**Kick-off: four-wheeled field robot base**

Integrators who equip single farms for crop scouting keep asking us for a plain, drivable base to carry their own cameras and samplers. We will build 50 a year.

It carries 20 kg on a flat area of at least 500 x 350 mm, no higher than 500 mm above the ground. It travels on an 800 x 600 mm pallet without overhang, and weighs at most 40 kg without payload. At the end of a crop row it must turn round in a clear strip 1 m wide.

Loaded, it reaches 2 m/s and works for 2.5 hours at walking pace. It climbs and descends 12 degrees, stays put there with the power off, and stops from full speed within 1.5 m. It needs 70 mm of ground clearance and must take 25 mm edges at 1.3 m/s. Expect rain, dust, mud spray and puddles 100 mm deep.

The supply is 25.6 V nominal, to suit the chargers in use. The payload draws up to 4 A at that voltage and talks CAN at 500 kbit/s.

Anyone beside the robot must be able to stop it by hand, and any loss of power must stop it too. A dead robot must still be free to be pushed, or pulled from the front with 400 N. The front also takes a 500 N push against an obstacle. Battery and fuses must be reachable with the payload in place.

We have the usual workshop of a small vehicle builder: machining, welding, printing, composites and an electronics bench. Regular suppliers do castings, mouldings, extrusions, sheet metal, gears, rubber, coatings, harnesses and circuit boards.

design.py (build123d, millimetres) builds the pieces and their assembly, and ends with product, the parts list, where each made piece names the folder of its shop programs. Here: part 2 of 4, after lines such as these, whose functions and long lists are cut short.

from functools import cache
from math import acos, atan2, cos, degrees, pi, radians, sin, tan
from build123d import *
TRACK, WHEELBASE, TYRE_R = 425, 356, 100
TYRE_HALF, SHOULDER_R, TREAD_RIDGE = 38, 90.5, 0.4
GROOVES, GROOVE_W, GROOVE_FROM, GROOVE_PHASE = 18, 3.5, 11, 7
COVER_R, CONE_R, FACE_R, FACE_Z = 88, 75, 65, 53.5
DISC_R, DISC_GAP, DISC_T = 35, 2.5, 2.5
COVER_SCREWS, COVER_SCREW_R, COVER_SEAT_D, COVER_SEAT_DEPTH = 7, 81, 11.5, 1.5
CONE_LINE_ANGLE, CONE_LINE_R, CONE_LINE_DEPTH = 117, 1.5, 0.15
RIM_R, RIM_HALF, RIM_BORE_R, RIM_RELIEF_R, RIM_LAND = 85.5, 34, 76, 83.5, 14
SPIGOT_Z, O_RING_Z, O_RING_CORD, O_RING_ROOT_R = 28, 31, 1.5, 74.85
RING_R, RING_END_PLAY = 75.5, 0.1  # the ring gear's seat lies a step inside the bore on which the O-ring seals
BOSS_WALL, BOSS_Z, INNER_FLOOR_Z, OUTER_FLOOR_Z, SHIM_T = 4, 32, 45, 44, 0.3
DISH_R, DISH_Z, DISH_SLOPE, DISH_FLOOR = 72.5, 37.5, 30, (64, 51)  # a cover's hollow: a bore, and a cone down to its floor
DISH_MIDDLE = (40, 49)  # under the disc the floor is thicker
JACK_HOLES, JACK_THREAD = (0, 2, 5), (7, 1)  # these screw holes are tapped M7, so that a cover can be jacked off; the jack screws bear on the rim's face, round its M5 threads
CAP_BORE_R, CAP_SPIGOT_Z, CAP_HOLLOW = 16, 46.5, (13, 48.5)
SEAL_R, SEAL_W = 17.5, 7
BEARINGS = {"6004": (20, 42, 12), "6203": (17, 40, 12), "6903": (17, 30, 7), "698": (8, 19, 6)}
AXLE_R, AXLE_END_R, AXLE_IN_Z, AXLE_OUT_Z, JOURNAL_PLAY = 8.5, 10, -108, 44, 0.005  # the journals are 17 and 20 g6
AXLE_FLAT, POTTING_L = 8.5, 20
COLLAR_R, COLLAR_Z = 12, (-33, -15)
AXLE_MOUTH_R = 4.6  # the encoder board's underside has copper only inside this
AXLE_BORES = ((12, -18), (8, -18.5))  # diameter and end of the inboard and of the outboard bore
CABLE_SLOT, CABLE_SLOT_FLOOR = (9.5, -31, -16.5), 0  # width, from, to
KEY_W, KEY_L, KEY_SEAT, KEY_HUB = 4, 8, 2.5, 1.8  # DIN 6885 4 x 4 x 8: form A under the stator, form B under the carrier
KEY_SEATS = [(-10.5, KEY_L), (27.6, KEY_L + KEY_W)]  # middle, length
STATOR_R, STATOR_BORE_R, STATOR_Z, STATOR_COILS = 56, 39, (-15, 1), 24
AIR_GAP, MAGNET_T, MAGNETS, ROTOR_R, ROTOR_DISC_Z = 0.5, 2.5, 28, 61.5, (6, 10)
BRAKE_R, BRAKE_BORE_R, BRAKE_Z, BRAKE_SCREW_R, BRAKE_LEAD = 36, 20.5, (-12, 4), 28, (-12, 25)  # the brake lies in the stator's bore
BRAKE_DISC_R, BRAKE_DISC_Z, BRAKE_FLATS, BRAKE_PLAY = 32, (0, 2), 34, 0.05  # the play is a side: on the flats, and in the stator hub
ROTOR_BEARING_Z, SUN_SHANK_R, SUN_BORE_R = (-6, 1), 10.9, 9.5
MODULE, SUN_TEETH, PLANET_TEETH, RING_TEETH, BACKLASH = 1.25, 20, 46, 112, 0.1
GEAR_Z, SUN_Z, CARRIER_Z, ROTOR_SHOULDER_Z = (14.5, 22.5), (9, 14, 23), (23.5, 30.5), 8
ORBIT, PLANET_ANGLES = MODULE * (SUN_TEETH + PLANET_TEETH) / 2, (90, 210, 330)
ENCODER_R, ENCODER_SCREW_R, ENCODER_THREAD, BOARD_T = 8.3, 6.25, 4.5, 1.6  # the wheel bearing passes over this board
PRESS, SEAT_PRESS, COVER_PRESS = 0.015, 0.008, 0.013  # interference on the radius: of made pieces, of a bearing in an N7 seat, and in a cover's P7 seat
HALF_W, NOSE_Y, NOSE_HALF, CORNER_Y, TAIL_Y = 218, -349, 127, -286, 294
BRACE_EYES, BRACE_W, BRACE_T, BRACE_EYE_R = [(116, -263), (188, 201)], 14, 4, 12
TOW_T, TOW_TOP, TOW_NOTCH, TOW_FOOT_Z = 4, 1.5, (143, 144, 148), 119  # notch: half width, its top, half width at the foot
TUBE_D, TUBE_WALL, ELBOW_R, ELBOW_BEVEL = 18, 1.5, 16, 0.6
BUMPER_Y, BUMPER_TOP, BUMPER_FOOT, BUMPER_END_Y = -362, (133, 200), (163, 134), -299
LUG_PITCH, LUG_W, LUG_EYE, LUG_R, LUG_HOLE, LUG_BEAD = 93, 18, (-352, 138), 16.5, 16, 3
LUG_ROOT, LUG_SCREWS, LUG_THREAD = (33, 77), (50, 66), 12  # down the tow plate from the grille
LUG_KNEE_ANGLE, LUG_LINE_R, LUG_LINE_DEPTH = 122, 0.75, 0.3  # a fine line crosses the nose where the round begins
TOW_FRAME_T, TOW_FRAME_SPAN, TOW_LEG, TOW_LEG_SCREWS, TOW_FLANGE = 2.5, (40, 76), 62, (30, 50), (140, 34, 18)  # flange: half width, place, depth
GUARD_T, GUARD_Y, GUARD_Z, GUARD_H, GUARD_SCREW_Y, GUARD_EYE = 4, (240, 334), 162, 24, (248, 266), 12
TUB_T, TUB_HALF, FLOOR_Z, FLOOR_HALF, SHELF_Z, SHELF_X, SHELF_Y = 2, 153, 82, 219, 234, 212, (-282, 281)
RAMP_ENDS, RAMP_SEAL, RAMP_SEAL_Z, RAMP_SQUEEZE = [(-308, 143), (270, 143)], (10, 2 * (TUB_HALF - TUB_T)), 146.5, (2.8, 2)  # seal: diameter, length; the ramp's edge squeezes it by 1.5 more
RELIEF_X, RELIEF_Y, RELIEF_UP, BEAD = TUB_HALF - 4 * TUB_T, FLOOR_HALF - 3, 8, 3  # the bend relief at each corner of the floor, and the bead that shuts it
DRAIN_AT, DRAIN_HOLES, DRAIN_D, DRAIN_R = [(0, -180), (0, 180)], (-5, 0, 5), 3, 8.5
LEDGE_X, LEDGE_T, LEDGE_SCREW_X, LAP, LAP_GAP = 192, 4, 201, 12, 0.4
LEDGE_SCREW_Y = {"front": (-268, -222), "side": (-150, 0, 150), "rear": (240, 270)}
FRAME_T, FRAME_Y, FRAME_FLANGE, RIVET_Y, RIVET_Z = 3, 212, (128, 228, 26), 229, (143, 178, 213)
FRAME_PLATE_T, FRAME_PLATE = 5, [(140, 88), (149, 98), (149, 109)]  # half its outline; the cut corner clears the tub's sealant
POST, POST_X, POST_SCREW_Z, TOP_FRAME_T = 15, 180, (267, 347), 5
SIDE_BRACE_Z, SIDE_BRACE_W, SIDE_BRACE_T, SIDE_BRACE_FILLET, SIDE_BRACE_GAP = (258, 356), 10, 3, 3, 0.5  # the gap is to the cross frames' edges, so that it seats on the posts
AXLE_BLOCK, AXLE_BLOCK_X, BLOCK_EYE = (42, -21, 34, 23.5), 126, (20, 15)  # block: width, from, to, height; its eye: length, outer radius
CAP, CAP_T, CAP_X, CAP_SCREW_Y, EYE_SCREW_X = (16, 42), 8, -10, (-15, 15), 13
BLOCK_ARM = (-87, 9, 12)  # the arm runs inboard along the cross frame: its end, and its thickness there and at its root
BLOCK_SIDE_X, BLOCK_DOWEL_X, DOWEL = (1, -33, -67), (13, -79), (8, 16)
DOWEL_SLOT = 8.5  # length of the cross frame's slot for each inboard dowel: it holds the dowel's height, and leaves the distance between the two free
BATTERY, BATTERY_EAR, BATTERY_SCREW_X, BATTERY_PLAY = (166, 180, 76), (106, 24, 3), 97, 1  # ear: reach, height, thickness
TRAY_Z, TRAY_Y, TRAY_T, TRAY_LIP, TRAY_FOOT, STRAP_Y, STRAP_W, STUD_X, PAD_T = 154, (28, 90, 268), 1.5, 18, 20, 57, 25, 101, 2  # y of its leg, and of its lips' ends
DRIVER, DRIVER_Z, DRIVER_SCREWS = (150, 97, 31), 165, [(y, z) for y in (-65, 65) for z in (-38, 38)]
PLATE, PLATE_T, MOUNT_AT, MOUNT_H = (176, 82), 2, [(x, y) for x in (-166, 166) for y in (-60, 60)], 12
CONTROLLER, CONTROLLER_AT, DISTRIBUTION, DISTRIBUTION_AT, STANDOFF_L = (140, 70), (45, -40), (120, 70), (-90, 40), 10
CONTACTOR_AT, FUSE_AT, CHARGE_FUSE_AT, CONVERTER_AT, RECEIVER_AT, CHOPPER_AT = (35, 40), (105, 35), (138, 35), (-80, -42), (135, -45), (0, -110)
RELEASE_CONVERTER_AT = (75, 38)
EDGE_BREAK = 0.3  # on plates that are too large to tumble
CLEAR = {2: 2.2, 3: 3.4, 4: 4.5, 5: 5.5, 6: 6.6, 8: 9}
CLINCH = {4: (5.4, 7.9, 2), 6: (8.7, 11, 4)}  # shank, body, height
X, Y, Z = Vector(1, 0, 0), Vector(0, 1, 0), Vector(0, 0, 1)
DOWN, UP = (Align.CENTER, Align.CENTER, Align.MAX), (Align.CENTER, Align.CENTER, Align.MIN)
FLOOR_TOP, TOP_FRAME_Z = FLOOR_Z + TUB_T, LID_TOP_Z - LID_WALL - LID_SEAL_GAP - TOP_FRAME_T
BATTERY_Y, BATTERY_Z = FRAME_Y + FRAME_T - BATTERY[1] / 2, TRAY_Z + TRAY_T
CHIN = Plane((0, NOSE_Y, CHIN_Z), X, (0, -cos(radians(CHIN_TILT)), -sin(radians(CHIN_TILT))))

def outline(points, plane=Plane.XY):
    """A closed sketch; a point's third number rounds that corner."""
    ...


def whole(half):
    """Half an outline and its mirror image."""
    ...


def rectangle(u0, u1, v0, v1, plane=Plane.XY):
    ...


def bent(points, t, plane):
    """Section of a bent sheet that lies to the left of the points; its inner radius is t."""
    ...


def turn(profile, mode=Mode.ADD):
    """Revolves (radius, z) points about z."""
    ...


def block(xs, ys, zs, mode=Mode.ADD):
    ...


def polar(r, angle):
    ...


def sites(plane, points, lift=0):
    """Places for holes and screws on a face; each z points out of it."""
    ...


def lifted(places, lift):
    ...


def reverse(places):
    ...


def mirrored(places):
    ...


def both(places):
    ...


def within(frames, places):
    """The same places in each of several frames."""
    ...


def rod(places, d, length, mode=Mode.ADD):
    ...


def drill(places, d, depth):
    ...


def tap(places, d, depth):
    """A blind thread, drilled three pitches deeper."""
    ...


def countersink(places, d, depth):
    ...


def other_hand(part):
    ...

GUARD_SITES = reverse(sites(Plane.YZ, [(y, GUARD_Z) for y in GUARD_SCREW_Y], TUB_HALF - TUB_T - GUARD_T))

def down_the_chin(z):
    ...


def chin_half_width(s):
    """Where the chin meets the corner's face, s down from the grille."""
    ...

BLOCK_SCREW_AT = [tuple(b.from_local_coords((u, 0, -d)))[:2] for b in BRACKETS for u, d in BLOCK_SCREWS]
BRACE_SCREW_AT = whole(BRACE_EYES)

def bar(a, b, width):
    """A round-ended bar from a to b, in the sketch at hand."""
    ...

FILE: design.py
def make_cross_brace():
    with BuildPart() as piece:
        with BuildSketch():
            for a, b in zip(BRACE_SCREW_AT[:2], BRACE_SCREW_AT[2:]):
                bar(a, b, BRACE_W)
            with Locations(*BRACE_SCREW_AT):
                Circle(BRACE_EYE_R)
                Circle(CLEAR[6] / 2, mode=Mode.SUBTRACT)
        extrude(amount=BRACE_T)
    return piece.part


# ---------------------------------------------------------------- bumper and lugs

LUG_X = (-LUG_PITCH, 0, LUG_PITCH)
LUG_SCREW_AT = [(x, -s) for x in LUG_X for s in LUG_SCREWS]
TUBE_AT, TUBE_HOLE, COLLAR, COLLAR_T = (BUMPER_FOOT[0], -down_the_chin(BUMPER_FOOT[1])), (22.5, TUBE_D + 0.1), (29, 25), 2
BUMPER_PATH = [(BUMPER_FOOT[0], BUMPER_END_Y, BUMPER_FOOT[1]), (BUMPER_FOOT[0], BUMPER_Y, BUMPER_FOOT[1]), (BUMPER_TOP[0], BUMPER_Y, BUMPER_TOP[1])]
BUMPER_PATH = whole(BUMPER_PATH)


def tow_plate_face():
    top, notch, foot = TOW_TOP, down_the_chin(TOW_NOTCH[1]), down_the_chin(TOW_FOOT_Z)
    with BuildSketch() as face:
        add(outline(whole([(TOW_NOTCH[0], -notch, 3), (TOW_NOTCH[2], -foot, 3), (chin_half_width(foot), -foot), (chin_half_width(top), -top)])))
        with Locations(*[(s * TUBE_AT[0], TUBE_AT[1] - 0.9) for s in (-1, 1)]):
            SlotOverall(*TUBE_HOLE, rotation=90, mode=Mode.SUBTRACT)
        with Locations(*LUG_SCREW_AT):
            Circle(CLEAR[6] / 2, mode=Mode.SUBTRACT)
    return face.sketch


def make_tow_plate():
    """Flat, with its outer face on z = 0 and y running up the chin."""
    with BuildPart() as piece:
        extrude(tow_plate_face(), TOW_T, dir=-Z)
        chamfer([edge for face in piece.faces().filter_by(Plane.XY) for edge in face.outer_wire().edges()], EDGE_BREAK)
    return piece.part


def make_bumper_collar():
    with BuildPart() as piece:
        with BuildSketch():
            SlotOverall(*COLLAR, rotation=90)
            SlotOverall(*TUBE_HOLE, rotation=90, mode=Mode.SUBTRACT)
        extrude(amount=COLLAR_T)
    return piece.part


def tube(length):
    with BuildPart() as piece:
        Cylinder(TUBE_D / 2, length, align=UP)
        Cylinder(TUBE_D / 2 - TUBE_WALL, length, align=UP, mode=Mode.SUBTRACT)
    return piece.part


def straight(k):
    """Where the bumper's straight starts, counted from its left end, and its length."""
    a, b = rounded_path(BUMPER_PATH, ELBOW_R)[2 * k]
    return Plane(a, z_dir=b - a), (b - a).length


def make_bumper_stub():
    return tube(straight(0)[1])


def make_bumper_leg():
    return tube(straight(1)[1])


def make_bumper_rail():
    return tube(straight(2)[1])


def elbow(k):
    """The butt-weld elbow after a straight: it starts along z and turns to +x, and both its ends are bevelled."""
    angle, r = straight(k)[0].z_dir.get_angle(straight(k + 1)[0].z_dir), TUBE_D / 2
    far = Location((ELBOW_R, 0, 0), (0, angle, 0)) * Location((-ELBOW_R, 0, 0), (180, 0, 0))
    bevel = lathe_part([(r - ELBOW_BEVEL, 0), (r + 1, 0), (r + 1, ELBOW_BEVEL + 1)])
    with BuildPart() as piece:
        with BuildSketch():
            Circle(r)
            Circle(r - TUBE_WALL, mode=Mode.SUBTRACT)
        revolve(axis=Axis((ELBOW_R, 0, 0), Y), revolution_arc=angle)
        with Locations(Location(), far):
            add(bevel, mode=Mode.SUBTRACT)
    return piece.part


def rounded_path(corners, r):
    """Straights (two points) and bends (three) through the corners."""
    p, edges = [Vector(c) for c in corners], []
    start = p[0]
    for a, b, c in zip(p, p[1:], p[2:]):
        u, v = (b - a).normalized(), (c - b).normalized()
        half = acos(u.dot(v)) / 2
        enter, leave = b - u * r * tan(half), b + v * r * tan(half)
        edges += [(start, enter), (enter, b + (v - u).normalized() * r * (1 / cos(half) - 1), leave)]
        start = leave
    return edges + [(start, p[-1])]


def round_the_eye(r, angle):
    """A point of the lug's side, so far from the middle of its eye."""
    eye = CHIN.to_local_coords(Vector(0, *LUG_EYE))
    return tuple(Vector(-eye.Y, eye.Z) + Vector(polar(r, angle)))[:2]


LUG_LINE_AT = round_the_eye(LUG_R + LUG_LINE_R - LUG_LINE_DEPTH, LUG_KNEE_ANGLE)


def lug_side():
    """Its root lies on y = 0, with x running down the chin; the eye points to +y."""
    knee, throat = round_the_eye(LUG_R, LUG_KNEE_ANGLE), round_the_eye(LUG_R, -8)
    with BuildSketch() as side:
        with BuildLine():
            Polyline(knee, (LUG_ROOT[0], 2), (LUG_ROOT[0], 0), (LUG_ROOT[1], 0), (LUG_ROOT[1] + 7, 13), throat)
            ThreePointArc(throat, round_the_eye(LUG_R, 60), knee)
        make_face()
        with Locations(round_the_eye(0, 0)):
            Circle(LUG_HOLE / 2, mode=Mode.SUBTRACT)
    return side.sketch


def make_tow_lug():
    with BuildPart() as piece:
        extrude(lug_side(), LUG_W / 2 + LUG_BEAD, both=True)
        for s in (-1, 1):  # a bead is left along each side of the root
            side = [(0.5, LUG_W / 2 + LUG_BEAD), (0.5 + LUG_BEAD, LUG_W / 2), (60, LUG_W / 2), (60, LUG_W / 2 + LUG_BEAD)]
            extrude(outline([(y, s * z) for y, z in side], Plane.YZ), 100, both=True, mode=Mode.SUBTRACT)
        drill(sites(Plane.XY, [LUG_LINE_AT], LUG_W / 2), 2 * LUG_LINE_R, LUG_W)
        tap(sites(Plane.XZ, [(s, 0) for s in LUG_SCREWS]), 6, LUG_THREAD)
    return piece.part


TOW_BACK, TOW_HALF = CHIN.offset(-TOW_T), TUB_HALF - TUB_T
TOW_LEG_SITES = both([Plane(TOW_BACK.from_local_coords((TOW_HALF - TOW_FRAME_T, -sum(TOW_FRAME_SPAN) / 2, -d)), Y, -X) for d in TOW_LEG_SCREWS])


def make_tow_frame():  # a flanged beam behind the tow plate, whose legs are bolted to the tub
    half, edge, depth = TOW_FLANGE
    with BuildPart() as piece:
        section = bent([(-TOW_HALF, TOW_LEG), (-TOW_HALF, 0), (TOW_HALF, 0), (TOW_HALF, TOW_LEG)], TOW_FRAME_T, Plane.XY.offset(-TOW_FRAME_SPAN[1]))
        extrude(section, TOW_FRAME_SPAN[1] - TOW_FRAME_SPAN[0])
        extrude(bent([(0, -TOW_FRAME_SPAN[1]), (0, -edge), (depth, -edge)][::-1], TOW_FRAME_T, Plane.YZ), half, both=True)
        drill(sites(Plane.XZ, LUG_SCREW_AT), CLEAR[6], TOW_FRAME_T)
        drill(both(sites(Plane.YZ, [(d, -sum(TOW_FRAME_SPAN) / 2) for d in TOW_LEG_SCREWS], TOW_HALF)), CLEAR[6], TOW_FRAME_T)
    return piece.part


# ---------------------------------------------------------------- wheel; z is the axle, and y is up

COVER_SCREW_AT = [polar(COVER_SCREW_R, 90 + k * 360 / COVER_SCREWS) for k in range(COVER_SCREWS)]


def make_tyre():
    groove_floor = [(SHOULDER_R - 1.2, TYRE_HALF), (TYRE_R - 6.2, 25), (TYRE_R - 3.2, GROOVE_FROM)]
    with BuildPart() as tread:
        with BuildSketch(Plane.XZ):
            with BuildLine():
                ThreePointArc(*groove_floor)
                Polyline(groove_floor[2], (TYRE_R + 1, GROOVE_FROM), (TYRE_R + 1, TYRE_HALF), groove_floor[0])
            make_face()
        extrude(amount=GROOVE_W / 2, both=True)
        mirror(about=Plane.XY)
    with BuildPart() as piece:
        with BuildSketch(Plane.XZ):
            with BuildLine():
                crown = TangentArc((TYRE_R - TREAD_RIDGE, 0.5), (SHOULDER_R, TYRE_HALF), tangent=(0, 1))
                Polyline(crown @ 1, (COVER_R + 0.2, TYRE_HALF), (COVER_R + 0.2, RIM_HALF), (RIM_R + 0.05, RIM_HALF), (RIM_R + 0.05, 0), (TYRE_R, 0), (TYRE_R, 0.5), crown @ 0)
            make_face()
            mirror(about=Plane.XZ)
        revolve(axis=Axis.Z)
        with PolarLocations(0, GROOVES, GROOVE_PHASE):
            add(tread.part, mode=Mode.SUBTRACT)
    return piece.part


RIM_SHOULDER, RIM_THREAD = (RING_R - 2, GEAR_Z[0] - 2), 9
RIM_OUTSIDE = [(RIM_R - 0.5, RIM_HALF), (RIM_R, RIM_HALF - 0.5), (RIM_R, 0.5 - RIM_HALF), (RIM_R - 0.5, -RIM_HALF)]
RIM_RING_SEAT = [(RIM_BORE_R + 0.6, RIM_HALF), (RIM_BORE_R, RIM_HALF - 1.5), (RIM_BORE_R, GEAR_Z[1] + 2), (RING_R, GEAR_Z[1] + 1), (RING_R, GEAR_Z[0]), (RIM_SHOULDER[0], GEAR_Z[0]), RIM_SHOULDER]
RIM_MOUTH = [(RIM_BORE_R + 0.6, -RIM_HALF), (RIM_BORE_R, 1.5 - RIM_HALF), (RIM_BORE_R, RIM_LAND - RIM_HALF)]


def make_rim():
    with BuildPart() as piece:
        turn([*RIM_OUTSIDE, *RIM_MOUTH, (RIM_RELIEF_R, RIM_MOUTH[-1][1]), (RIM_RELIEF_R, RIM_SHOULDER[1]), *RIM_RING_SEAT[::-1]])
        top = sites(Plane.XY, COVER_SCREW_AT, RIM_HALF)
        tap(top + reverse(lifted(top, -2 * RIM_HALF)), 5, RIM_THREAD)
    return piece.part


SPIGOT_R = RIM_BORE_R - 0.03
COVER_FRONT = [(FACE_R, FACE_Z), (CONE_R, TYRE_HALF), (COVER_R - 0.5, TYRE_HALF), (COVER_R, TYRE_HALF - 0.5)]
COVER_BACK = [(SPIGOT_R - 0.6, SPIGOT_Z), (SPIGOT_R, SPIGOT_Z + 0.6), (SPIGOT_R, RIM_HALF), (COVER_R, RIM_HALF)]
O_RING_GROOVE = (O_RING_Z - 1, O_RING_Z + 1)
OUTER_BACK = [(RING_R - 0.3, GEAR_Z[1] + RING_END_PLAY), (RING_R - 0.3, SPIGOT_Z - 0.2), *COVER_BACK[1:]]  # its lip shuts the ring gear in
# For a 6004 C3 inboard and a 6203 C3 outboard. Both outer rings turn with the wheel and are pressed in; the inner rings slide on the axle.
# Each bearing takes the thrust one way, to the axle's collar: the outboard one through shim, carrier, sleeve, rotor bearings and stator hub.
INNER_SEAT, OUTER_SEAT = [[(r + 0.5, BOSS_Z), (r - COVER_PRESS, BOSS_Z + 0.5), (r - COVER_PRESS, z)] for r, z in ((BEARINGS["6004"][1] / 2, INNER_FLOOR_Z), (BEARINGS["6203"][1] / 2, OUTER_FLOOR_Z))]
CAP_SEAT = [(DISC_R + DISC_GAP, FACE_Z), (DISC_R + DISC_GAP, FACE_Z - DISC_T), (CAP_BORE_R + 0.5, FACE_Z - DISC_T), (CAP_BORE_R, FACE_Z - DISC_T - 0.5)]
SEAL_SEAT = [(SEAL_R + 0.5, FACE_Z), (SEAL_R, FACE_Z - 1)]  # for a 20 x 35 x 7 lip seal
DISC_GROOVE_DEPTH = 1.5


JACK_AT = [COVER_SCREW_AT[k] for k in JACK_HOLES]
PLAIN_AT = [p for p in COVER_SCREW_AT if p not in JACK_AT]
DISH_CONE = [DISH_FLOOR, (DISH_FLOOR[0] + (DISH_FLOOR[1] - DISH_Z) * tan(radians(DISH_SLOPE)), DISH_Z)]


def boss_radius(seat):
    return round(seat[-1][0]) + BOSS_WALL


def cover(back, seat, middle):
    boss = boss_radius(seat)
    hollow = [(boss, BOSS_Z), (boss, DISH_MIDDLE[1]), DISH_MIDDLE, (DISH_MIDDLE[0], DISH_FLOOR[1]), *DISH_CONE, (DISH_R, DISH_Z), (DISH_R, BOSS_Z)]
    with BuildPart() as piece:
        turn([*middle[::-1], *COVER_FRONT, *back[::-1], (DISH_R, back[0][1]), (DISH_R, BOSS_Z), *seat, (middle[-1][0], seat[-1][1])])
        revolve(rectangle(O_RING_ROOT_R, RIM_BORE_R, *O_RING_GROOVE, Plane.XZ), Axis.Z, mode=Mode.SUBTRACT)
        turn(hollow, Mode.SUBTRACT)
        drill(sites(Plane.XY, COVER_SCREW_AT, TYRE_HALF), COVER_SEAT_D, COVER_SEAT_DEPTH)
        drill(sites(Plane.XY, PLAIN_AT, TYRE_HALF), CLEAR[5], TYRE_HALF - RIM_HALF)
        drill(sites(Plane.XY, JACK_AT, TYRE_HALF), JACK_THREAD[0], TYRE_HALF - RIM_HALF)
    return piece.part


def cone_line():
    """Centres of the two ends of the fine groove that runs down the outer cover's cone."""
    top, foot = [Vector(*polar(r, CONE_LINE_ANGLE), z) for r, z in COVER_FRONT[:2]]
    down = (foot - top).normalized()
    out = down.cross(Z.cross(top)).normalized() * (CONE_LINE_R - CONE_LINE_DEPTH)
    return top + out - down * 2, foot + out - down * 1.2


def make_outer_cover():
    top, foot = cone_line()
    length = (foot - top).length + CONE_LINE_R
    groove = lathe_part([(0, 0), (CONE_LINE_R, 0), (CONE_LINE_R, length, CONE_LINE_R - 0.1), (0, length)])
    with BuildPart() as piece:
        add(cover(OUTER_BACK, OUTER_SEAT, CAP_SEAT))
        with Locations(Plane(top, z_dir=foot - top)):
            add(groove, mode=Mode.SUBTRACT)
    return piece.part


def make_inner_cover():
    with BuildPart() as piece:
        add(cover(COVER_BACK, INNER_SEAT, SEAL_SEAT))
        revolve(rectangle(DISC_R, DISC_R + DISC_GAP, FACE_Z - DISC_GROOVE_DEPTH, FACE_Z, Plane.XZ), Axis.Z, mode=Mode.SUBTRACT)
    return piece.part


CAP_BACK = [(CAP_BORE_R - 0.4, CAP_SPIGOT_Z), (CAP_BORE_R + 3 * PRESS, CAP_SPIGOT_Z + 0.7), (CAP_BORE_R + 3 * PRESS, FACE_Z - DISC_T), (DISC_R, FACE_Z - DISC_T)]
CAP_FRONT, SENSOR_MAGNET = [(DISC_R - 0.7, FACE_Z), (DISC_R, FACE_Z - 0.7)], (6, 2.5)


def make_hub_cap():
    with BuildPart() as piece:
        turn([(0, FACE_Z), *CAP_FRONT, *CAP_BACK[::-1], (CAP_HOLLOW[0], CAP_SPIGOT_Z), CAP_HOLLOW, (0, CAP_HOLLOW[1])])
        drill([Plane((0, 0, CAP_HOLLOW[1]), X, -Z)], SENSOR_MAGNET[0] + 0.1, SENSOR_MAGNET[1])
    return piece.part


# The hollow axle stands still. Its 20 mm end is round where it leaves the axle block; further in, the cap lies in a flat notch
# At 750 MPa it yields under 7.8 kN at the tyre. With the payload, a 30 mm edge at full speed brings 35 J to a wheel, which is 5.6 kN.
JOURNAL_R, END_JOURNAL_R = AXLE_R - JOURNAL_PLAY, AXLE_END_R - JOURNAL_PLAY
AXLE_FLAT_Z = [AXLE_BLOCK_X + CAP_X - TRACK / 2 + s * (CAP[0] / 2 + 0.2) for s in (-1, 1)]
AXLE_INBOARD = [(AXLE_END_R - 1, AXLE_IN_Z), (END_JOURNAL_R, AXLE_IN_Z + 1.5), (END_JOURNAL_R, COLLAR_Z[0]), (COLLAR_R, COLLAR_Z[0])]
AXLE_OUTBOARD = [(AXLE_R - 0.5, AXLE_OUT_Z), (JOURNAL_R, AXLE_OUT_Z - 0.5), (JOURNAL_R, COLLAR_Z[1]), (COLLAR_R, COLLAR_Z[1])]
ENCODER_SCREW_AT, ON_AXLE = [(-ENCODER_SCREW_R, 0), (ENCODER_SCREW_R, 0)], Plane((0, 0, 0), Z, Y)


def make_axle():
    with BuildPart() as piece:
        turn([(0, AXLE_IN_Z), *AXLE_INBOARD, *AXLE_OUTBOARD[::-1], (0, AXLE_OUT_Z)])
        drill([Plane((0, 0, AXLE_IN_Z), X, -Z)], AXLE_BORES[0][0], AXLE_BORES[0][1] - AXLE_IN_Z)
        with Locations((0, 0, AXLE_BORES[0][1])):
            Cone(AXLE_BORES[0][0] / 2, 0, AXLE_BORES[0][0] / 2 * tan(radians(20)), align=UP, mode=Mode.SUBTRACT)
        drill([Plane.XY.offset(AXLE_OUT_Z)], AXLE_BORES[1][0], AXLE_OUT_Z - AXLE_BORES[1][1])
        with Locations((0, 0, AXLE_OUT_Z)):
            Cone(0, AXLE_MOUTH_R, AXLE_MOUTH_R, align=DOWN, mode=Mode.SUBTRACT)
        block((-AXLE_END_R, AXLE_END_R), (AXLE_FLAT, AXLE_END_R), AXLE_FLAT_Z, Mode.SUBTRACT)
        with BuildSketch(ON_AXLE.offset(CABLE_SLOT_FLOOR)):
            with Locations((sum(CABLE_SLOT[1:]) / 2, 0)):
                SlotOverall(CABLE_SLOT[2] - CABLE_SLOT[1], CABLE_SLOT[0])
        extrude(amount=COLLAR_R + 1, mode=Mode.SUBTRACT)
        with BuildSketch(ON_AXLE.offset(AXLE_R - KEY_SEAT)):
            for z, length in KEY_SEATS:
                with Locations((z, 0)):
                    SlotOverall(length, KEY_W)
        extrude(amount=KEY_SEAT, mode=Mode.SUBTRACT)
        tap(sites(Plane.XY, ENCODER_SCREW_AT, AXLE_OUT_Z), 2, ENCODER_THREAD)
    return piece.part


def keyway(z0, z1):
    block((-KEY_W / 2, KEY_W / 2), (0, AXLE_R + KEY_HUB), (z0, z1), Mode.SUBTRACT)


HUB_END, HUB_NOSE_R = ROTOR_BEARING_Z[0], 10
HUB_RIM_R, HUB_RIM_Z, HUB_BOSS_R, HUB_RELIEF = BRAKE_R + BRAKE_PLAY, -3, 13, 0.7
HUB_MOUTH = [(HUB_RIM_R + 1, HUB_RIM_Z), (HUB_RIM_R, HUB_RIM_Z - 1)]
STATOR_HUB = [(STATOR_BORE_R - 0.5, HUB_RIM_Z), (STATOR_BORE_R + PRESS, HUB_RIM_Z - 0.8), (STATOR_BORE_R + PRESS, COLLAR_Z[1])]

BRAKE_SCREW_AT, BRAKE_LEAD_D, BRAKE_LEAD_HOLE, BRAKE_THREAD = [polar(BRAKE_SCREW_R, a) for a in (60, 180, 300)], 6, 14, 6.5


def bore_of(r, z0, z1):
    """A through bore with a lead-in at each end, from z0 to z1."""
    s = 0.4 if z1 > z0 else -0.4
    return [(r + 0.4, z0), (r, z0 + s), (r, z1 - s), (r + 0.4, z1)]


def make_stator_hub():
    """A cup: the stator sits on its rim, which centres the brake, and the brake is screwed to its floor.."""
    cup = [(HUB_NOSE_R, HUB_END), (HUB_NOSE_R, HUB_END - HUB_RELIEF), (HUB_BOSS_R, HUB_END - HUB_RELIEF), (HUB_BOSS_R, BRAKE_Z[0]), (HUB_RIM_R, BRAKE_Z[0]), *HUB_MOUTH[::-1]]
    with BuildPart() as piece:
        turn([*cup, *STATOR_HUB, *bore_of(AXLE_R, COLLAR_Z[1], HUB_END)])
        keyway(COLLAR_Z[1], HUB_END)
        drill(sites(Plane.XY, BRAKE_SCREW_AT, BRAKE_Z[0]), CLEAR[3], BRAKE_Z[0] - COLLAR_Z[1])
        drill(sites(Plane.XY, [BRAKE_LEAD], BRAKE_Z[0]), BRAKE_LEAD_HOLE, BRAKE_Z[0] - COLLAR_Z[1])
    return piece.part


ROTOR_SEAT_R, ROTOR_BOSS_R, ROTOR_NOSE_R, ROTOR_NOSE_Z = STATOR_R + AIR_GAP + MAGNET_T, 19.5, BRAKE_FLATS / 2 - 1, HUB_END + 0.5
ROTOR_LEAD_IN = [(ROTOR_NOSE_R, ROTOR_NOSE_Z), (ROTOR_BOSS_R, ROTOR_NOSE_Z + ROTOR_BOSS_R - ROTOR_NOSE_R)]  # this cone starts 1 inside the flats, and centres the brake's disc
ROTOR_HUB_IN = [*ROTOR_LEAD_IN, (ROTOR_BOSS_R, ROTOR_DISC_Z[0]), (ROTOR_SEAT_R - 0.4, ROTOR_DISC_Z[0]), (ROTOR_SEAT_R + PRESS, ROTOR_DISC_Z[0] + 0.6), (ROTOR_SEAT_R + PRESS, ROTOR_DISC_Z[1]), (ROTOR_R, ROTOR_DISC_Z[1])]
ROTOR_HUB_OUT = [(SUN_SHANK_R + 5, SUN_Z[1]), (SUN_SHANK_R + 5, ROTOR_DISC_Z[1] + 1.2), (ROTOR_R, ROTOR_DISC_Z[1] + 1.2)]
ROTOR_BEARING_SEAT = [(15.4, ROTOR_NOSE_Z), (15 - SEAT_PRESS, ROTOR_NOSE_Z + 0.4), (15 - SEAT_PRESS, ROTOR_SHOULDER_Z), (13.5, ROTOR_SHOULDER_Z), (13.5, SUN_Z[0]), (SUN_SHANK_R, SUN_Z[0])]  # for two 6903
ROTOR_SUN_MOUTH = [(SUN_SHANK_R + 0.5, SUN_Z[1]), (SUN_SHANK_R, SUN_Z[1] - 0.5)]
ROTOR_VENT_AT, ROTOR_VENT_D, ROTOR_FLATS_TO = [polar(41, 45 * k) for k in range(8)], 25, BRAKE_Z[1] + 1
ROTOR_RECESS_R, ROTOR_RECESS_Z = (ROTOR_BOSS_R + 2, ROTOR_SEAT_R - 3), ROTOR_HUB_OUT[-1][1] - 3


def make_rotor_hub():
    with BuildPart() as piece:
        turn([*ROTOR_HUB_IN, *ROTOR_HUB_OUT[::-1], *ROTOR_SUN_MOUTH, *ROTOR_BEARING_SEAT[::-1]])
        revolve(rectangle(*ROTOR_RECESS_R, ROTOR_DISC_Z[0], ROTOR_RECESS_Z, Plane.XZ), Axis.Z, mode=Mode.SUBTRACT)
        drill(sites(Plane.XY, ROTOR_VENT_AT, SUN_Z[1]), ROTOR_VENT_D, SUN_Z[1] - ROTOR_DISC_Z[0])
        with Locations((0, 0, ROTOR_FLATS_TO)), PolarLocations(BRAKE_FLATS / 2 + 2, 4):  # four flats drive the brake's disc
            Box(4, BRAKE_FLATS, ROTOR_FLATS_TO - HUB_END, align=DOWN, mode=Mode.SUBTRACT)
    return piece.part


SLEEVE_R, SLEEVE_BORE_R, SLEEVE_FLANGE = SUN_BORE_R - 0.2, AXLE_R + 0.05, (10.3, SUN_Z[0] - 0.2)
SLEEVE_OUTSIDE = [(SLEEVE_R, CARRIER_Z[0]), (SLEEVE_R, SLEEVE_FLANGE[1]), SLEEVE_FLANGE, (SLEEVE_FLANGE[0], ROTOR_SHOULDER_Z)]
SLEEVE_MOUTH = bore_of(SLEEVE_BORE_R, ROTOR_SHOULDER_Z, CARRIER_Z[0])[:2]


def make_sleeve():  # keeps the rotor's bearings against the stator hub
    with BuildPart() as piece:
        turn([*SLEEVE_OUTSIDE, *SLEEVE_MOUTH, (SLEEVE_BORE_R, CARRIER_Z[0])])
    return piece.part


def teeth(count, tip, root, thin):
    """Outline of involute teeth at 20 degrees, the first on +x; tip and root in modules from the pitch circle."""
    pitch_r = MODULE * count / 2
    base_r = pitch_r * cos(radians(20))
    involute = lambda r: tan(a := acos(min(base_r / r, 1))) - a
    half = lambda r: degrees((pi * MODULE / 2 - thin) / (2 * pitch_r) + involute(pitch_r) - involute(r))
    low, high, step = pitch_r - root * MODULE, pitch_r + tip * MODULE, 360 / count
    radii = (low, (low + high) / 2, high)
    edges = []
    for a in [k * step for k in range(count)]:
        rising, falling = [[polar(r, a + s * half(r)) for r in radii] for s in (-1, 1)]
        edges += [Edge.make_three_point_arc(*rising), Edge.make_line(rising[2], falling[2]), Edge.make_three_point_arc(*falling[::-1]), Edge.make_line(falling[0], polar(low, a + step - half(low)))]
    return Face(Wire(edges))


SUN_SHANK = [(SUN_SHANK_R - 0.4, SUN_Z[0] + 0.3), (SUN_SHANK_R + PRESS, SUN_Z[0] + 1), (SUN_SHANK_R + PRESS, SUN_Z[1])]


def make_sun_gear():  # cut on its hollow shaft, which is knurled and pressed into the rotor hub
    with BuildPart() as piece:
        turn([(0, SUN_SHANK[0][1]), *SUN_SHANK, (0, SUN_Z[1])])
        extrude(Pos(Z=SUN_Z[1]) * teeth(SUN_TEETH, 1, 1.25, BACKLASH), SUN_Z[2] - SUN_Z[1])
        drill([Plane.XY.offset(SUN_Z[2])], 2 * SUN_BORE_R, SUN_Z[2] - SUN_Z[0])
    return piece.part


GEAR_W = GEAR_Z[1] - GEAR_Z[0]
# A 698 is pressed into each planet, and lies between a lip and an SB 19 snap ring. Phenolic laminate grows little more than steel: at 100 C the fit is still 0.04 tight.
PLANET_SEAT_R, PLANET_LIP, PLANET_BOSS = BEARINGS["698"][1] / 2 - 2 * PRESS, (8.4, GEAR_W - 1), (13, -2)
PLANET_BEARING_Z = PLANET_LIP[1] - BEARINGS["698"][2]
PLANET_BORE = [(PLANET_SEAT_R + 0.4, PLANET_BOSS[1]), (PLANET_SEAT_R, PLANET_BOSS[1] + 0.4), (PLANET_SEAT_R, PLANET_LIP[1]), PLANET_LIP, (PLANET_LIP[0], GEAR_W)]
SNAP_RING, SNAP_GROOVE = (1.75, 1), (9.85, PLANET_BEARING_Z - 1.1, PLANET_BEARING_Z)  # ring: width, thickness; groove: radius, from, to


def make_planet_gear():
    with BuildPart() as piece:
        extrude(teeth(PLANET_TEETH, 1, 1.25, BACKLASH), GEAR_W)
        rod([Plane.XY], 2 * PLANET_BOSS[0], -PLANET_BOSS[1])
        turn([(0, PLANET_BOSS[1]), *PLANET_BORE, (0, GEAR_W)], Mode.SUBTRACT)
        revolve(rectangle(PLANET_LIP[0], *SNAP_GROOVE, Plane.XZ), Axis.Z, mode=Mode.SUBTRACT)
    return piece.part


RING_OUTSIDE = [(RING_R - 0.4, 0), (RING_R + 2 * PRESS, 0.8), (RING_R + 2 * PRESS, GEAR_W)]


def ring_gaps():
    return teeth(RING_TEETH, 1.25, 0.9, -BACKLASH)


def make_ring_gear():  # knurled, and pressed into the rim, between its shoulder and the outer cover's lip
    with BuildPart() as piece:
        turn([(0, 0), *RING_OUTSIDE, (0, GEAR_W)])
        extrude(ring_gaps(), GEAR_W, mode=Mode.SUBTRACT)
    return piece.part


PLANET_AT, PIN_R = [polar(ORBIT, a) for a in PLANET_ANGLES], 4
CARRIER_BOSS_Z = BOSS_Z - SHIM_T  # the shim is picked to leave the wheel 0.05 to 0.1 of end play
CARRIER_PLAN = [p for a in PLANET_ANGLES for p in ((*polar(ORBIT + 10, a - 9), 8), (*polar(ORBIT + 10, a + 9), 8), (*polar(18, a + 60), 12))]


def make_carrier():  # keyed to the axle
    with BuildPart() as piece:
        extrude(outline(CARRIER_PLAN, Plane.XY.offset(CARRIER_Z[0])), CARRIER_Z[1] - CARRIER_Z[0])
        rod([Plane.XY.offset(CARRIER_BOSS_Z)], 2 * COLLAR_R, CARRIER_BOSS_Z - CARRIER_Z[1])
        turn([(0, CARRIER_Z[0]), *bore_of(AXLE_R, CARRIER_Z[0], CARRIER_BOSS_Z), (0, CARRIER_BOSS_Z)], Mode.SUBTRACT)
        keyway(CARRIER_Z[0], CARRIER_BOSS_Z)
        drill(sites(Plane.XY, PLANET_AT, CARRIER_Z[1]), 2 * PIN_R, CARRIER_Z[1] - CARRIER_Z[0])
        with Locations(*sites(Plane.XY, PLANET_AT, CARRIER_Z[0])):
            Cone(PIN_R + 0.3, PIN_R, 0.3, align=UP, mode=Mode.SUBTRACT)
    return piece.part


PIN_SEAT_Z = (GEAR_Z[0] + PLANET_BEARING_Z, GEAR_Z[0] + PLANET_LIP[1])
CLIP, CLIP_GROOVE = (11, 0.7), (2.5, PIN_SEAT_Z[0] - 0.8, PIN_SEAT_Z[0])  # a DIN 6799 clip, size 5
PIN_JOURNAL = [(PIN_R - 0.4, PIN_SEAT_Z[0] - 2.2), (PIN_R, PIN_SEAT_Z[0] - 1.8), (PIN_R, PIN_SEAT_Z[1]), (5.5, PIN_SEAT_Z[1])]
PIN_SHANK = [(PIN_R - 0.4, CARRIER_Z[1] - 0.3), (PIN_R + PRESS, CARRIER_Z[1] - 1), (PIN_R + PRESS, CARRIER_Z[0]), (5.5, CARRIER_Z[0])]


def make_planet_pin():  # its knurled shank is pressed into the carrier
    with BuildPart() as piece:
        turn([(0, PIN_JOURNAL[0][1]), *PIN_JOURNAL, *PIN_SHANK[::-1], (0, PIN_SHANK[0][1])])
        revolve(rectangle(CLIP_GROOVE[0], PIN_R, *CLIP_GROOVE[1:], Plane.XZ), Axis.Z, mode=Mode.SUBTRACT)
    return piece.part


def make_encoder_board():
    with BuildPart() as piece:
        Cylinder(ENCODER_R, BOARD_T, align=UP)
        drill(sites(Plane.XY, ENCODER_SCREW_AT, BOARD_T), CLEAR[2], BOARD_T)
    return piece.part


# ---------------------------------------------------------------- chassis, all of it

AXLES = [Plane((sx * AXLE_BLOCK_X, sy * WHEELBASE / 2, FLOOR_TOP), sy * X, Z) for sy in (-1, 1) for sx in (1, -1)]
CAP_SCREWS, EYE_SCREWS = [[(x, y) for y in CAP_SCREW_Y] for x in (CAP_X, EYE_SCREW_X)]
BLOCK_HANDS = [list if axle.origin.dot(axle.x_dir) > 0 else mirrored for axle in AXLES]
FLOOR_SCREW_SITES = reverse([site for axle, hand in zip(AXLES, BLOCK_HANDS) for site in within([axle], hand(sites(Plane.XY, CAP_SCREWS + EYE_SCREWS, -TUB_T)))])
AXLE_HOLE_SITES, AXLE_HOLE = both(sites(Plane.YZ, [(s * WHEELBASE / 2, TYRE_R) for s in (-1, 1)], TUB_HALF)), 2 * AXLE_END_R + 1
RIVET_SITES = both(sites(Plane.YZ, [(s * RIVET_Y, z) for s in (-1, 1) for z in RIVET_Z], TUB_HALF))
DRIVER_SITES = both(sites(Plane.YZ, [(y, DRIVER_Z + z) for y, z in DRIVER_SCREWS], TUB_HALF))
POST_AT = [(sx * POST_X, sy * (FRAME_Y + FRAME_T + POST / 2)) for sy in (-1, 1) for sx in (1, -1)]
POST_FOOT_SITES = reverse(sites(Plane.XY, POST_AT, SHELF_Z - TUB_T))
STUD_AT = [(s * STUD_X, STRAP_Y) for s in (-1, 1)]
TRAY_RIVET_SITES = sites(Plane.XY, [(x, TRAY_Y[0] - TRAY_FOOT + 8) for x in (-65, 0, 65)], FLOOR_TOP + TRAY_T)
CHOPPER_EARS = [(-58, 0), (58, 0)]
CHOPPER_SCREW_AT = [(CHOPPER_AT[0] + u, CHOPPER_AT[1] + v) for u, v in CHOPPER_EARS]
FLOOR_NUT_SITES = reverse(sites(Plane.XY, CHOPPER_SCREW_AT, FLOOR_Z))
SHELF_NUT_SITES = reverse(sites(Plane.XY, [(s * LEDGE_SCREW_X, y) for s in (1, -1) for ys in LEDGE_SCREW_Y.values() for y in ys] + MOUNT_AT, SHELF_Z - TUB_T))
WALL_NUT_SITES = reverse(lifted(TOW_LEG_SITES, -TOW_FRAME_T - TUB_T) + both(lifted(GUARD_SITES, -GUARD_T - TUB_T)))


def on_ramp(end, up, inside=0):
    """A point of a ramp's section: so far up from the floor's edge, or down from its end if negative, and so far inside its outer face."""
    s = 1 if end[0] > 0 else -1
    root = Vector(s * FLOOR_HALF, FLOOR_Z)
    way = (Vector(end) - root).normalized()
    return tuple((root if up >= 0 else Vector(end)) + way * up + Z.cross(way) * s * inside)[:2]


@cache
def make_tub():
    """A hat section with a ramp at each end of its floor. With its corners sealed it is tight to the ramps' tops; two valves let out what the vents let in."""
    hat = whole([(-SHELF_X, SHELF_Z - TUB_T), (-TUB_HALF, SHELF_Z - TUB_T), (-TUB_HALF, FLOOR_Z)])
    knee, clear = RELIEF_Y, FLOOR_Z + 3 * TUB_T
    toes = [y + (FLOOR_HALF * y / abs(y) - y) * (z - clear) / (z - FLOOR_Z) for y, z in RAMP_ENDS]
    under_shelf = SHELF_Z - 4 * TUB_T
    front = [(SHELF_Y[0], SHELF_Z), (SHELF_Y[0], under_shelf), (-320, under_shelf, 5), (-320, 176, 5), RAMP_ENDS[0], (toes[0], clear), (-knee, clear), (-knee, FLOOR_Z)]
    rear = [(knee, FLOOR_Z), (knee, clear), (toes[1], clear), RAMP_ENDS[1], (SHELF_Y[1], 180, 5), (SHELF_Y[1], SHELF_Z)]
    wide = TUB_HALF - TUB_T - 0.7
    with BuildPart() as floor:
        extrude(bent([RAMP_ENDS[0], (-FLOOR_HALF, FLOOR_Z), (FLOOR_HALF, FLOOR_Z), RAMP_ENDS[1]], TUB_T, Plane.YZ), RELIEF_X, both=True)
        for end, s in zip(RAMP_ENDS, (-1, 1)):
            extrude(bent([on_ramp(end, RELIEF_UP), end][::s], TUB_T, Plane.YZ), wide, both=True)
    with BuildPart() as piece:
        extrude(bent(hat, TUB_T, Plane.XZ), -NOSE_Y, both=True)
        extrude(outline(front + rear, Plane.YZ), SHELF_X, both=True, mode=Mode.INTERSECT)
        add(floor.part)
        drill(FLOOR_SCREW_SITES, CLEAR[6], TUB_T)
        drill(AXLE_HOLE_SITES, AXLE_HOLE, TUB_T)
        drill(RIVET_SITES, 4.1, TUB_T)
        drill(DRIVER_SITES, CLEAR[4], TUB_T)
        drill(POST_FOOT_SITES, CLEAR[5], TUB_T)
        drill(lifted(TRAY_RIVET_SITES, -TRAY_T), 4.1, TUB_T)
        drill(SHELF_NUT_SITES + FLOOR_NUT_SITES, CLINCH[4][0], TUB_T)
        drill(WALL_NUT_SITES, CLINCH[6][0], TUB_T)
        drill(sites(Plane.XY, [(x + u, y) for x, y in DRAIN_AT for u in DRAIN_HOLES], FLOOR_TOP), DRAIN_D, TUB_T)
    return piece.part


BLOCK_SIDE_Z, BLOCK_SIDE_THREAD, BLOCK_FLOOR_THREAD = 12, 11, 10
FRAME_BLOCK_AT, FRAME_DOWEL_AT, FRAME_SLOT_AT = [[(s * (AXLE_BLOCK_X + x), FLOOR_TOP + BLOCK_SIDE_Z) for s in (-1, 1) for x in xs] for xs in (BLOCK_SIDE_X, BLOCK_DOWEL_X[:1], BLOCK_DOWEL_X[1:])]
FRAME_BATTERY_AT = [(s * BATTERY_SCREW_X, BATTERY_Z + BATTERY[2] / 2) for s in (-1, 1)]
FRAME_GROMMET_X, FRAME_GROMMET_Z, GROMMET_D = 70, TOP_FRAME_Z - 18, 10
FRAME_GROMMET_SITES = sites(Plane.XZ, [(k * FRAME_GROMMET_X, FRAME_GROMMET_Z) for k in (-1, 0, 1)])
FRAME_POST_AT = [(s * POST_X, z) for s in (-1, 1) for z in POST_SCREW_Z]


def make_cross_frame():
    """Stands across the tub on y = 0; its two flanges point to +y. At the rear, the battery's tray lies in its window, and the battery's ears on its two noses."""
    side, (low, high, reach) = TUB_HALF - TUB_T, FRAME_FLANGE
    root, notch, wing, top = side - 2 * FRAME_T, side - 3 * FRAME_T, POST_X + POST / 2 - SIDE_BRACE_GAP, TOP_FRAME_Z - 8
    edge = [(side - 5, FLOOR_TOP + 0.5), (side - 0.5, FLOOR_TOP + 5), (side - 0.5, low - 4), (notch, low - 4), (notch, low), (root, low), (root, high), (notch, high), (notch, SHELF_Z + 6), (wing, SHELF_Z + 6, 4), (wing, top, 4)]
    nose, lips = BATTERY[0] / 2 + BATTERY_PLAY, TRAY_Z + TRAY_LIP + 0.3
    window = [(110, TRAY_Z, 6), (110, lips, 6), (nose, lips), (nose, 205, 3), (118, 215, 10), (118, 262, 15), (165, 275, 10), (165, top - 20, 12)]
    with BuildPart() as piece:
        extrude(outline(whole(edge), Plane.XZ), -FRAME_T)
        extrude(bent([(-side, reach), (-side, 0), (side, 0), (side, reach)], FRAME_T, Plane.XY.offset(low)), high - low)
        extrude(outline(whole(window), Plane.XZ), -FRAME_T, mode=Mode.SUBTRACT)
        with BuildSketch(Plane.XZ), Locations((0, 127)), GridLocations(68, 0, 3, 1):
            SlotOverall(58, 32)
        extrude(amount=-FRAME_T, mode=Mode.SUBTRACT)
        drill(sites(Plane.XZ, FRAME_BLOCK_AT), CLEAR[6], FRAME_T)
        drill(sites(Plane.XZ, FRAME_DOWEL_AT), DOWEL[0], FRAME_T)
        with BuildSketch(Plane.XZ), Locations(*FRAME_SLOT_AT):
            SlotOverall(DOWEL_SLOT, DOWEL[0])
        extrude(amount=-FRAME_T, mode=Mode.SUBTRACT)
        drill(sites(Plane.XZ, FRAME_BATTERY_AT), CLINCH[6][0], FRAME_T)
        drill(sites(Plane.XZ, FRAME_POST_AT), CLEAR[5], FRAME_T)
        drill(FRAME_GROMMET_SITES, GROMMET_D, FRAME_T)
        drill(both(sites(Plane.YZ, [(RIVET_Y - FRAME_Y, z) for z in RIVET_Z], side)), 4.1, FRAME_T)
    return piece.part


def make_frame_plate():
    """Lies on a cross frame's outer face, and makes it 8 thick at the dowels."""
    with BuildPart() as piece:
        extrude(outline(whole(FRAME_PLATE), Plane.XZ.offset(-FRAME_T)), -FRAME_PLATE_T)
        drill(sites(Plane.XZ, FRAME_BLOCK_AT, -FRAME_T), CLEAR[6], FRAME_PLATE_T)
        drill(sites(Plane.XZ, FRAME_DOWEL_AT, -FRAME_T), DOWEL[0], FRAME_PLATE_T)
        with BuildSketch(Plane.XZ.offset(-FRAME_T)), Locations(*FRAME_SLOT_AT):
            SlotOverall(DOWEL_SLOT, DOWEL[0])
        extrude(amount=-FRAME_PLATE_T, mode=Mode.SUBTRACT)
    return piece.part


POST_L = TOP_FRAME_Z - SHELF_Z
POST_ENDS, POST_THREAD = [Plane.XY.offset(POST_L), Plane((0, 0, 0), X, -Z)], 12.5
POST_SIDES = [site for face, zs in ((Plane.XZ, POST_SCREW_Z), (Plane.YZ, SIDE_BRACE_Z)) for site in sites(face, [(0, z - SHELF_Z) for z in zs], POST / 2)]


def make_post():
    with BuildPart() as piece:
        Box(POST, POST, POST_L, align=UP)
        tap(POST_ENDS, 5, POST_THREAD)
        drill(POST_SIDES, 5, POST)
    return piece.part


SIDE_BRACE_SEAT = Plane.YZ.offset(POST_X + POST / 2)
SIDE_BRACE_EYES = [(y, z) for _, y in POST_AT[::2] for z in SIDE_BRACE_Z]


def make_side_brace():
    """Ties a side's front post to its rear one, so that deck and payload don't sway fore and aft. It crosses above the window to the fuses."""
    with BuildPart() as piece:
        with BuildSketch() as sketch:
            for a, b in zip(SIDE_BRACE_EYES[:2], SIDE_BRACE_EYES[::-1]):
                bar(a, b, SIDE_BRACE_W)
            with Locations(*SIDE_BRACE_EYES):
                Circle(POST / 2)
            fillet([v for edge in sketch.edges().filter_by(GeomType.LINE) for v in edge.vertices()], SIDE_BRACE_FILLET)
        extrude(amount=SIDE_BRACE_T)
        drill(sites(Plane.XY, SIDE_BRACE_EYES, SIDE_BRACE_T), CLEAR[5], SIDE_BRACE_T)
    return piece.part


def make_top_frame():
    outside = [(140, -280, 10), (193, -247, 10), (193, 180, 10), (201, 190, 10), (201, 277, 8)]
    inside = [(88, -267, 15), (108, -250, 15), (136, -246, 20), (168, -222, 15), (168, -205, 15), (181, -180, 20), (181, 165, 20), (167, 195, 20), (167, 230, 20), (160, 264, 15)]
    with BuildPart() as piece:
        extrude(outline(whole(outside)), TOP_FRAME_T)
        extrude(outline(whole(inside)), TOP_FRAME_T, mode=Mode.SUBTRACT)
        drill(sites(Plane.XY, BLOCK_SCREW_AT + BRACE_SCREW_AT, TOP_FRAME_T), CLINCH[6][0], TOP_FRAME_T)
        countersink(sites(Plane.XY, POST_AT, TOP_FRAME_T), 5, TOP_FRAME_T)
    return piece.part


AXLE_HEIGHT, BLOCK_LEAD_IN = TYRE_R - FLOOR_TOP, 2  # the bevel rides over the axle's gasket as the block goes down into the tub
BLOCK_SIDE_SITES, BLOCK_DOWEL_SITES = [[Plane((x, AXLE_BLOCK[2], BLOCK_SIDE_Z), X, Y) for x in xs] for xs in (BLOCK_SIDE_X, BLOCK_DOWEL_X)]
AXLE_BLOCK_PLAN = [(AXLE_BLOCK[0] / 2, AXLE_BLOCK[1], 3), (AXLE_BLOCK[0] / 2, AXLE_BLOCK[2]), (BLOCK_ARM[0], AXLE_BLOCK[2]), (BLOCK_ARM[0], AXLE_BLOCK[2] - BLOCK_ARM[1])]
AXLE_BLOCK_PLAN += [(-AXLE_BLOCK[0] / 2, AXLE_BLOCK[2] - BLOCK_ARM[2], 8), (-AXLE_BLOCK[0] / 2, AXLE_BLOCK[1], 3)]
EYE_X, EYE_TOP = (AXLE_BLOCK[0] / 2 - BLOCK_EYE[0], AXLE_BLOCK[0] / 2), AXLE_HEIGHT + BLOCK_EYE[1]


@cache
def make_axle_block():
    """Its 20 H7 seat is a closed eye toward the wheel, which takes the bumps, and open behind it, where the cap presses on the axle's flat.
    Its arm gives the wheel's moment to the cross frame, by two dowels and three screws."""
    width, height, mouth = AXLE_BLOCK[0], AXLE_BLOCK[3], sites(Plane.YZ, [(0, AXLE_HEIGHT)], AXLE_BLOCK[0] / 2)
    with BuildPart() as piece:
        extrude(outline(AXLE_BLOCK_PLAN), height)
        block(EYE_X, (-BLOCK_EYE[1], BLOCK_EYE[1]), (height, EYE_TOP))
        extrude(outline([(width / 2 - BLOCK_LEAD_IN, 0), (width / 2, 0), (width / 2, BLOCK_LEAD_IN)], Plane.XZ), width, both=True, mode=Mode.SUBTRACT)
        drill(mouth, 2 * AXLE_END_R, width)
        with Locations(*mouth):
            Cone(AXLE_END_R, AXLE_END_R + 0.5, 0.5, align=DOWN, mode=Mode.SUBTRACT)
        drill(sites(Plane.XY, CAP_SCREWS, height), 6, height)
        tap(reverse(sites(Plane.XY, EYE_SCREWS)), 6, BLOCK_FLOOR_THREAD)
        tap(BLOCK_SIDE_SITES[:1], 6, BLOCK_SIDE_THREAD)
        drill(BLOCK_SIDE_SITES[1:], 6, BLOCK_ARM[2] + 2)
        drill(BLOCK_DOWEL_SITES, DOWEL[0], BLOCK_ARM[1] + 1.5)
        drill(BLOCK_DOWEL_SITES, DOWEL[0] - 0.2, BLOCK_ARM[1] + 2.5)
    return piece.part


def make_axle_block_mirrored():
    return other_hand(make_axle_block())


def make_axle_cap():
    with BuildPart() as piece:
        with BuildSketch():
            RectangleRounded(*CAP, 5)
            with Locations(*[(0, y) for y in CAP_SCREW_Y]):
                Circle(CLEAR[6] / 2, mode=Mode.SUBTRACT)
        extrude(amount=CAP_T)
    return piece.part


def ring(inner_d, outer_d, height):
    with BuildPart() as piece:
        with BuildSketch():
            Circle(outer_d / 2)
            Circle(inner_d / 2, mode=Mode.SUBTRACT)
        extrude(amount=height)
    return piece.part


GASKET_T = 5


def make_axle_gasket():  # stretched on the axle, and squeezed from 5 to 4 between the tub's wall and the axle block
    return ring(2 * AXLE_END_R - 0.6, 27, GASKET_T)


TRAY_WING = STUD_X + 9


def make_battery_tray():
    """A channel in which the battery slides. Its leg is riveted to the floor, and its far end lies in the rear cross frame."""
    leg, lips, end = TRAY_Y
    side, foot = BATTERY[0] / 2 + BATTERY_PLAY + TRAY_T, FLOOR_TOP - TRAY_Z
    with BuildPart() as piece:
        extrude(bent([(leg - TRAY_FOOT, foot), (leg + TRAY_T, foot), (leg + TRAY_T, 0), (lips, 0)], TRAY_T, Plane.YZ), side - 4 * TRAY_T, both=True)
        extrude(bent(whole([(-side, TRAY_LIP), (-side, 0)]), TRAY_T, Plane.XZ.offset(-end)), end - lips)
        with BuildSketch(), Locations((0, STRAP_Y)):
            RectangleRounded(2 * TRAY_WING, STRAP_W + 6, 4)
        extrude(amount=TRAY_T)
        extrude(outline(whole([(side - 28, leg + 22, 12), (side - 28, end - 20, 12)])), TRAY_T, mode=Mode.SUBTRACT)
        extrude(outline(whole([(side - 28, foot + 15, 8), (side - 28, -14, 8)]), Plane.XZ.offset(-leg)), 2 * TRAY_T, both=True, mode=Mode.SUBTRACT)
        drill(sites(Plane.XY, STUD_AT, TRAY_T), 4, TRAY_T)
        drill(lifted(TRAY_RIVET_SITES, -TRAY_Z), 4.1, TRAY_T)
    return piece.part


def make_battery_strap():
    """The battery's nose slides in under it and its pad."""
    leg, top = BATTERY[0] / 2 + 1.5, BATTERY[2] + PAD_T
    with BuildPart() as piece:
        extrude(bent(whole([(-TRAY_WING, 0), (-leg, 0), (-leg, top)]), TRAY_T, Plane.XZ), STRAP_W / 2, both=True)
        drill(sites(Plane.XY, [(-STUD_X, 0), (STUD_X, 0)], TRAY_T), CLEAR[4] + 0.5, TRAY_T)
    return piece.part


def make_battery_pad():  # 3 mm foam, squeezed to 2
    with BuildPart() as piece:
        with BuildSketch():
            RectangleRounded(BATTERY[0] - 10, STRAP_W, 2)
        extrude(amount=PAD_T + 1)
    return piece.part


def corner_holes(size, centre=(0, 0)):
    return [(centre[0] + u * (size[0] / 2 - 5), centre[1] + v * (size[1] / 2 - 5)) for u in (-1, 1) for v in (-1, 1)]


STANDOFF_AT = corner_holes(CONTROLLER, CONTROLLER_AT) + corner_holes(DISTRIBUTION, DISTRIBUTION_AT)
CONTACTOR_EARS, FUSE_EARS, CONVERTER_EARS = [(0, -28), (0, 28)], [(0, -30), (0, 30)], [(-34, 0), (34, 0)]
UNIT_SCREW_AT = [(x + u, y + v) for (x, y), ears in ((CONTACTOR_AT, CONTACTOR_EARS), (FUSE_AT, FUSE_EARS), (CHARGE_FUSE_AT, FUSE_EARS), (CONVERTER_AT, CONVERTER_EARS), (RELEASE_CONVERTER_AT, CONTACTOR_EARS)) for u, v in ears]


def make_electronics_plate():
    half, side = PLATE
    with BuildPart() as piece:
        extrude(outline(whole([(half, -side, 8), (half, -48, 4), (155, -40, 8), (155, 40, 8), (half, 48, 4), (half, side, 8)])), PLATE_T)
        for (x, y), (w, h) in ((CONTROLLER_AT, CONTROLLER), (DISTRIBUTION_AT, DISTRIBUTION)):
            with BuildSketch():
                with Locations((x, y)):
                    RectangleRounded(w - 34, h - 22, 8)
            extrude(amount=PLATE_T, mode=Mode.SUBTRACT)
        drill(sites(Plane.XY, MOUNT_AT, PLATE_T), CLEAR[4], PLATE_T)
        drill(sites(Plane.XY, STANDOFF_AT, PLATE_T), 4.2, PLATE_T)
        drill(sites(Plane.XY, UNIT_SCREW_AT, PLATE_T), CLINCH[4][0], PLATE_T)
    return piece.part


# Where the plugs and terminals stand on the two boards
CONTROLLER_PLUGS = {
    "right marker": (-43, -27), "right lamp": (-30, -27), "right driver": (-15, -27), "fan": (0, -27), "left driver": (15, -27), "left lamp": (30, -27), "left marker": (43, -27),
    "supply": (-50, 27), "stop": (-36, 28), "release": (-22, 28), "payload": (-3, 27), "coil": (14, 27), "receiver": (33, 27), "pilot": (50, 27),
    "front left brake": (63, -10), "rear left brake": (63, 10), "front right brake": (-63, -10), "rear right brake": (-63, 10),
}
DISTRIBUTION_PLUGS = {"drive": (0, 3), "ground": (0, 26), "standby": (0, -25), "left driver": (47, 11), "right driver": (-47, 11), "payload": (43, -21), "converter": (-43, -21), "precharge": (15, -10), "chopper": (16, 14.5)}


def board(size):
    with BuildPart() as piece:
        with BuildSketch():
            RectangleRounded(*size, 3)
            with Locations(*corner_holes(size)):
                Circle(1.6, mode=Mode.SUBTRACT)
        extrude(amount=BOARD_T)
    return piece.part


def make_controller_board():
    return board(CONTROLLER)


def make_distribution_board():
    return board(DISTRIBUTION)


# ---------------------------------------------------------------- bought parts

HEADS = {
    "ISO4762": {3: (5.5, 3, 2.5), 6: (10, 6, 5)},
    "ISO7380": {3: (5.7, 1.65, 2), 4: (7.6, 2.2, 2.5), 5: (9.5, 2.75, 3), 6: (10.5, 3.3, 4)},
    "ISO10642": {4: (8.96, 0, 2.5), 5: (11.2, 0, 3), 6: (13.44, 0, 4)},
    "ISO7045": {2: (4, 1.6, 0), 3: (5.6, 2.4, 0)},
    "flat": {8: (20, 3.5, 6)},
}  # diameter, height, key


def hexagon(across, z0, z1, mode=Mode.ADD):
    extrude(outline([polar(across / 2 / cos(pi / 6), 60 * k) for k in range(6)], Plane.XY.offset(z0)), z1 - z0, mode=mode)


def screw(kind, d, length):
    head, high, key = HEADS[kind][d]
    r, tip = head / 2, 0.1 * d
    shank = [(0, -length), (d / 2 - tip, -length), (d / 2, tip - length)]
    with BuildPart() as piece:
        if kind == "ISO10642":
            turn([*shank, (d / 2, d / 2 - r), (r, 0), (0, 0)])
        elif kind in ("ISO7380", "ISO7045"):
            turn([*shank, (d / 2, 0), (r, 0), (r, 0.15 * high), (0.78 * r, 0.85 * high, 0.35 * r), (0.45 * r, high), (0, high)])
        else:
            turn([*shank, (d / 2, 0), (r, 0), (r, high - tip), (r - tip, high), (0, high)])
        if key:
            hexagon(key, high - 0.4 * d, high, Mode.SUBTRACT)
        else:
            with Locations((0, 0, high)), PolarLocations(0, 2, 0, 180):
                Box(0.55 * head, 0.2 * d, 0.6 * high, align=DOWN, mode=Mode.SUBTRACT)
    return piece.part


def lathe_part(profile):
    with BuildPart() as piece:
        turn(profile)
    return piece.part


def pin(d, length):
    return lathe_part([(0, 0), (d / 2, 0), (d / 2, length - 0.2), (d / 2 - 0.2, length), (0, length)])


def tube_plug():
    r = TUBE_D / 2 - TUBE_WALL
    ribs = [p for z in (-2, -5, -8) for p in ((r - 1.2, z + 0.5), (r + 0.04, z), (r + 0.04, z - 0.6), (r - 1.2, z - 1.5))]
    return lathe_part([(0, 2.5), (TUBE_D / 2, 2.5, 1.5), (TUBE_D / 2, 0), (r - 1.2, 0), *ribs, (0, -9.5)])


def insert(d, length):
    return lathe_part([(d / 2, 0), (d / 2 + 0.5, 0), (d / 2 + 0.5, -length), (d / 2, -length)])


def clinch_nut(d):
    shank, body, high = CLINCH[d]
    return lathe_part([(d / 2, -0.9), (shank / 2, -0.9), (shank / 2, 0), (body / 2, 0), (body / 2, high), (d / 2, high)])


def nut(d, across, high, collar=0):
    with BuildPart() as piece:
        hexagon(across, 0, high)
        if collar:
            rod([Plane.XY.offset(high + collar)], across - 0.5, collar)
        drill([Plane.XY.offset(high + collar)], d, high + collar)
    return piece.part


def rivet(d, grip):
    r, high = 0.875 * d, 0.6 * d
    return lathe_part([(0, high), (0.8 * r, high, 0.5 * r), (r, 0), (d / 2, 0), (d / 2, -grip), (r, -grip), (0.8 * r, -grip - high, 0.5 * r), (0, -grip - high)])
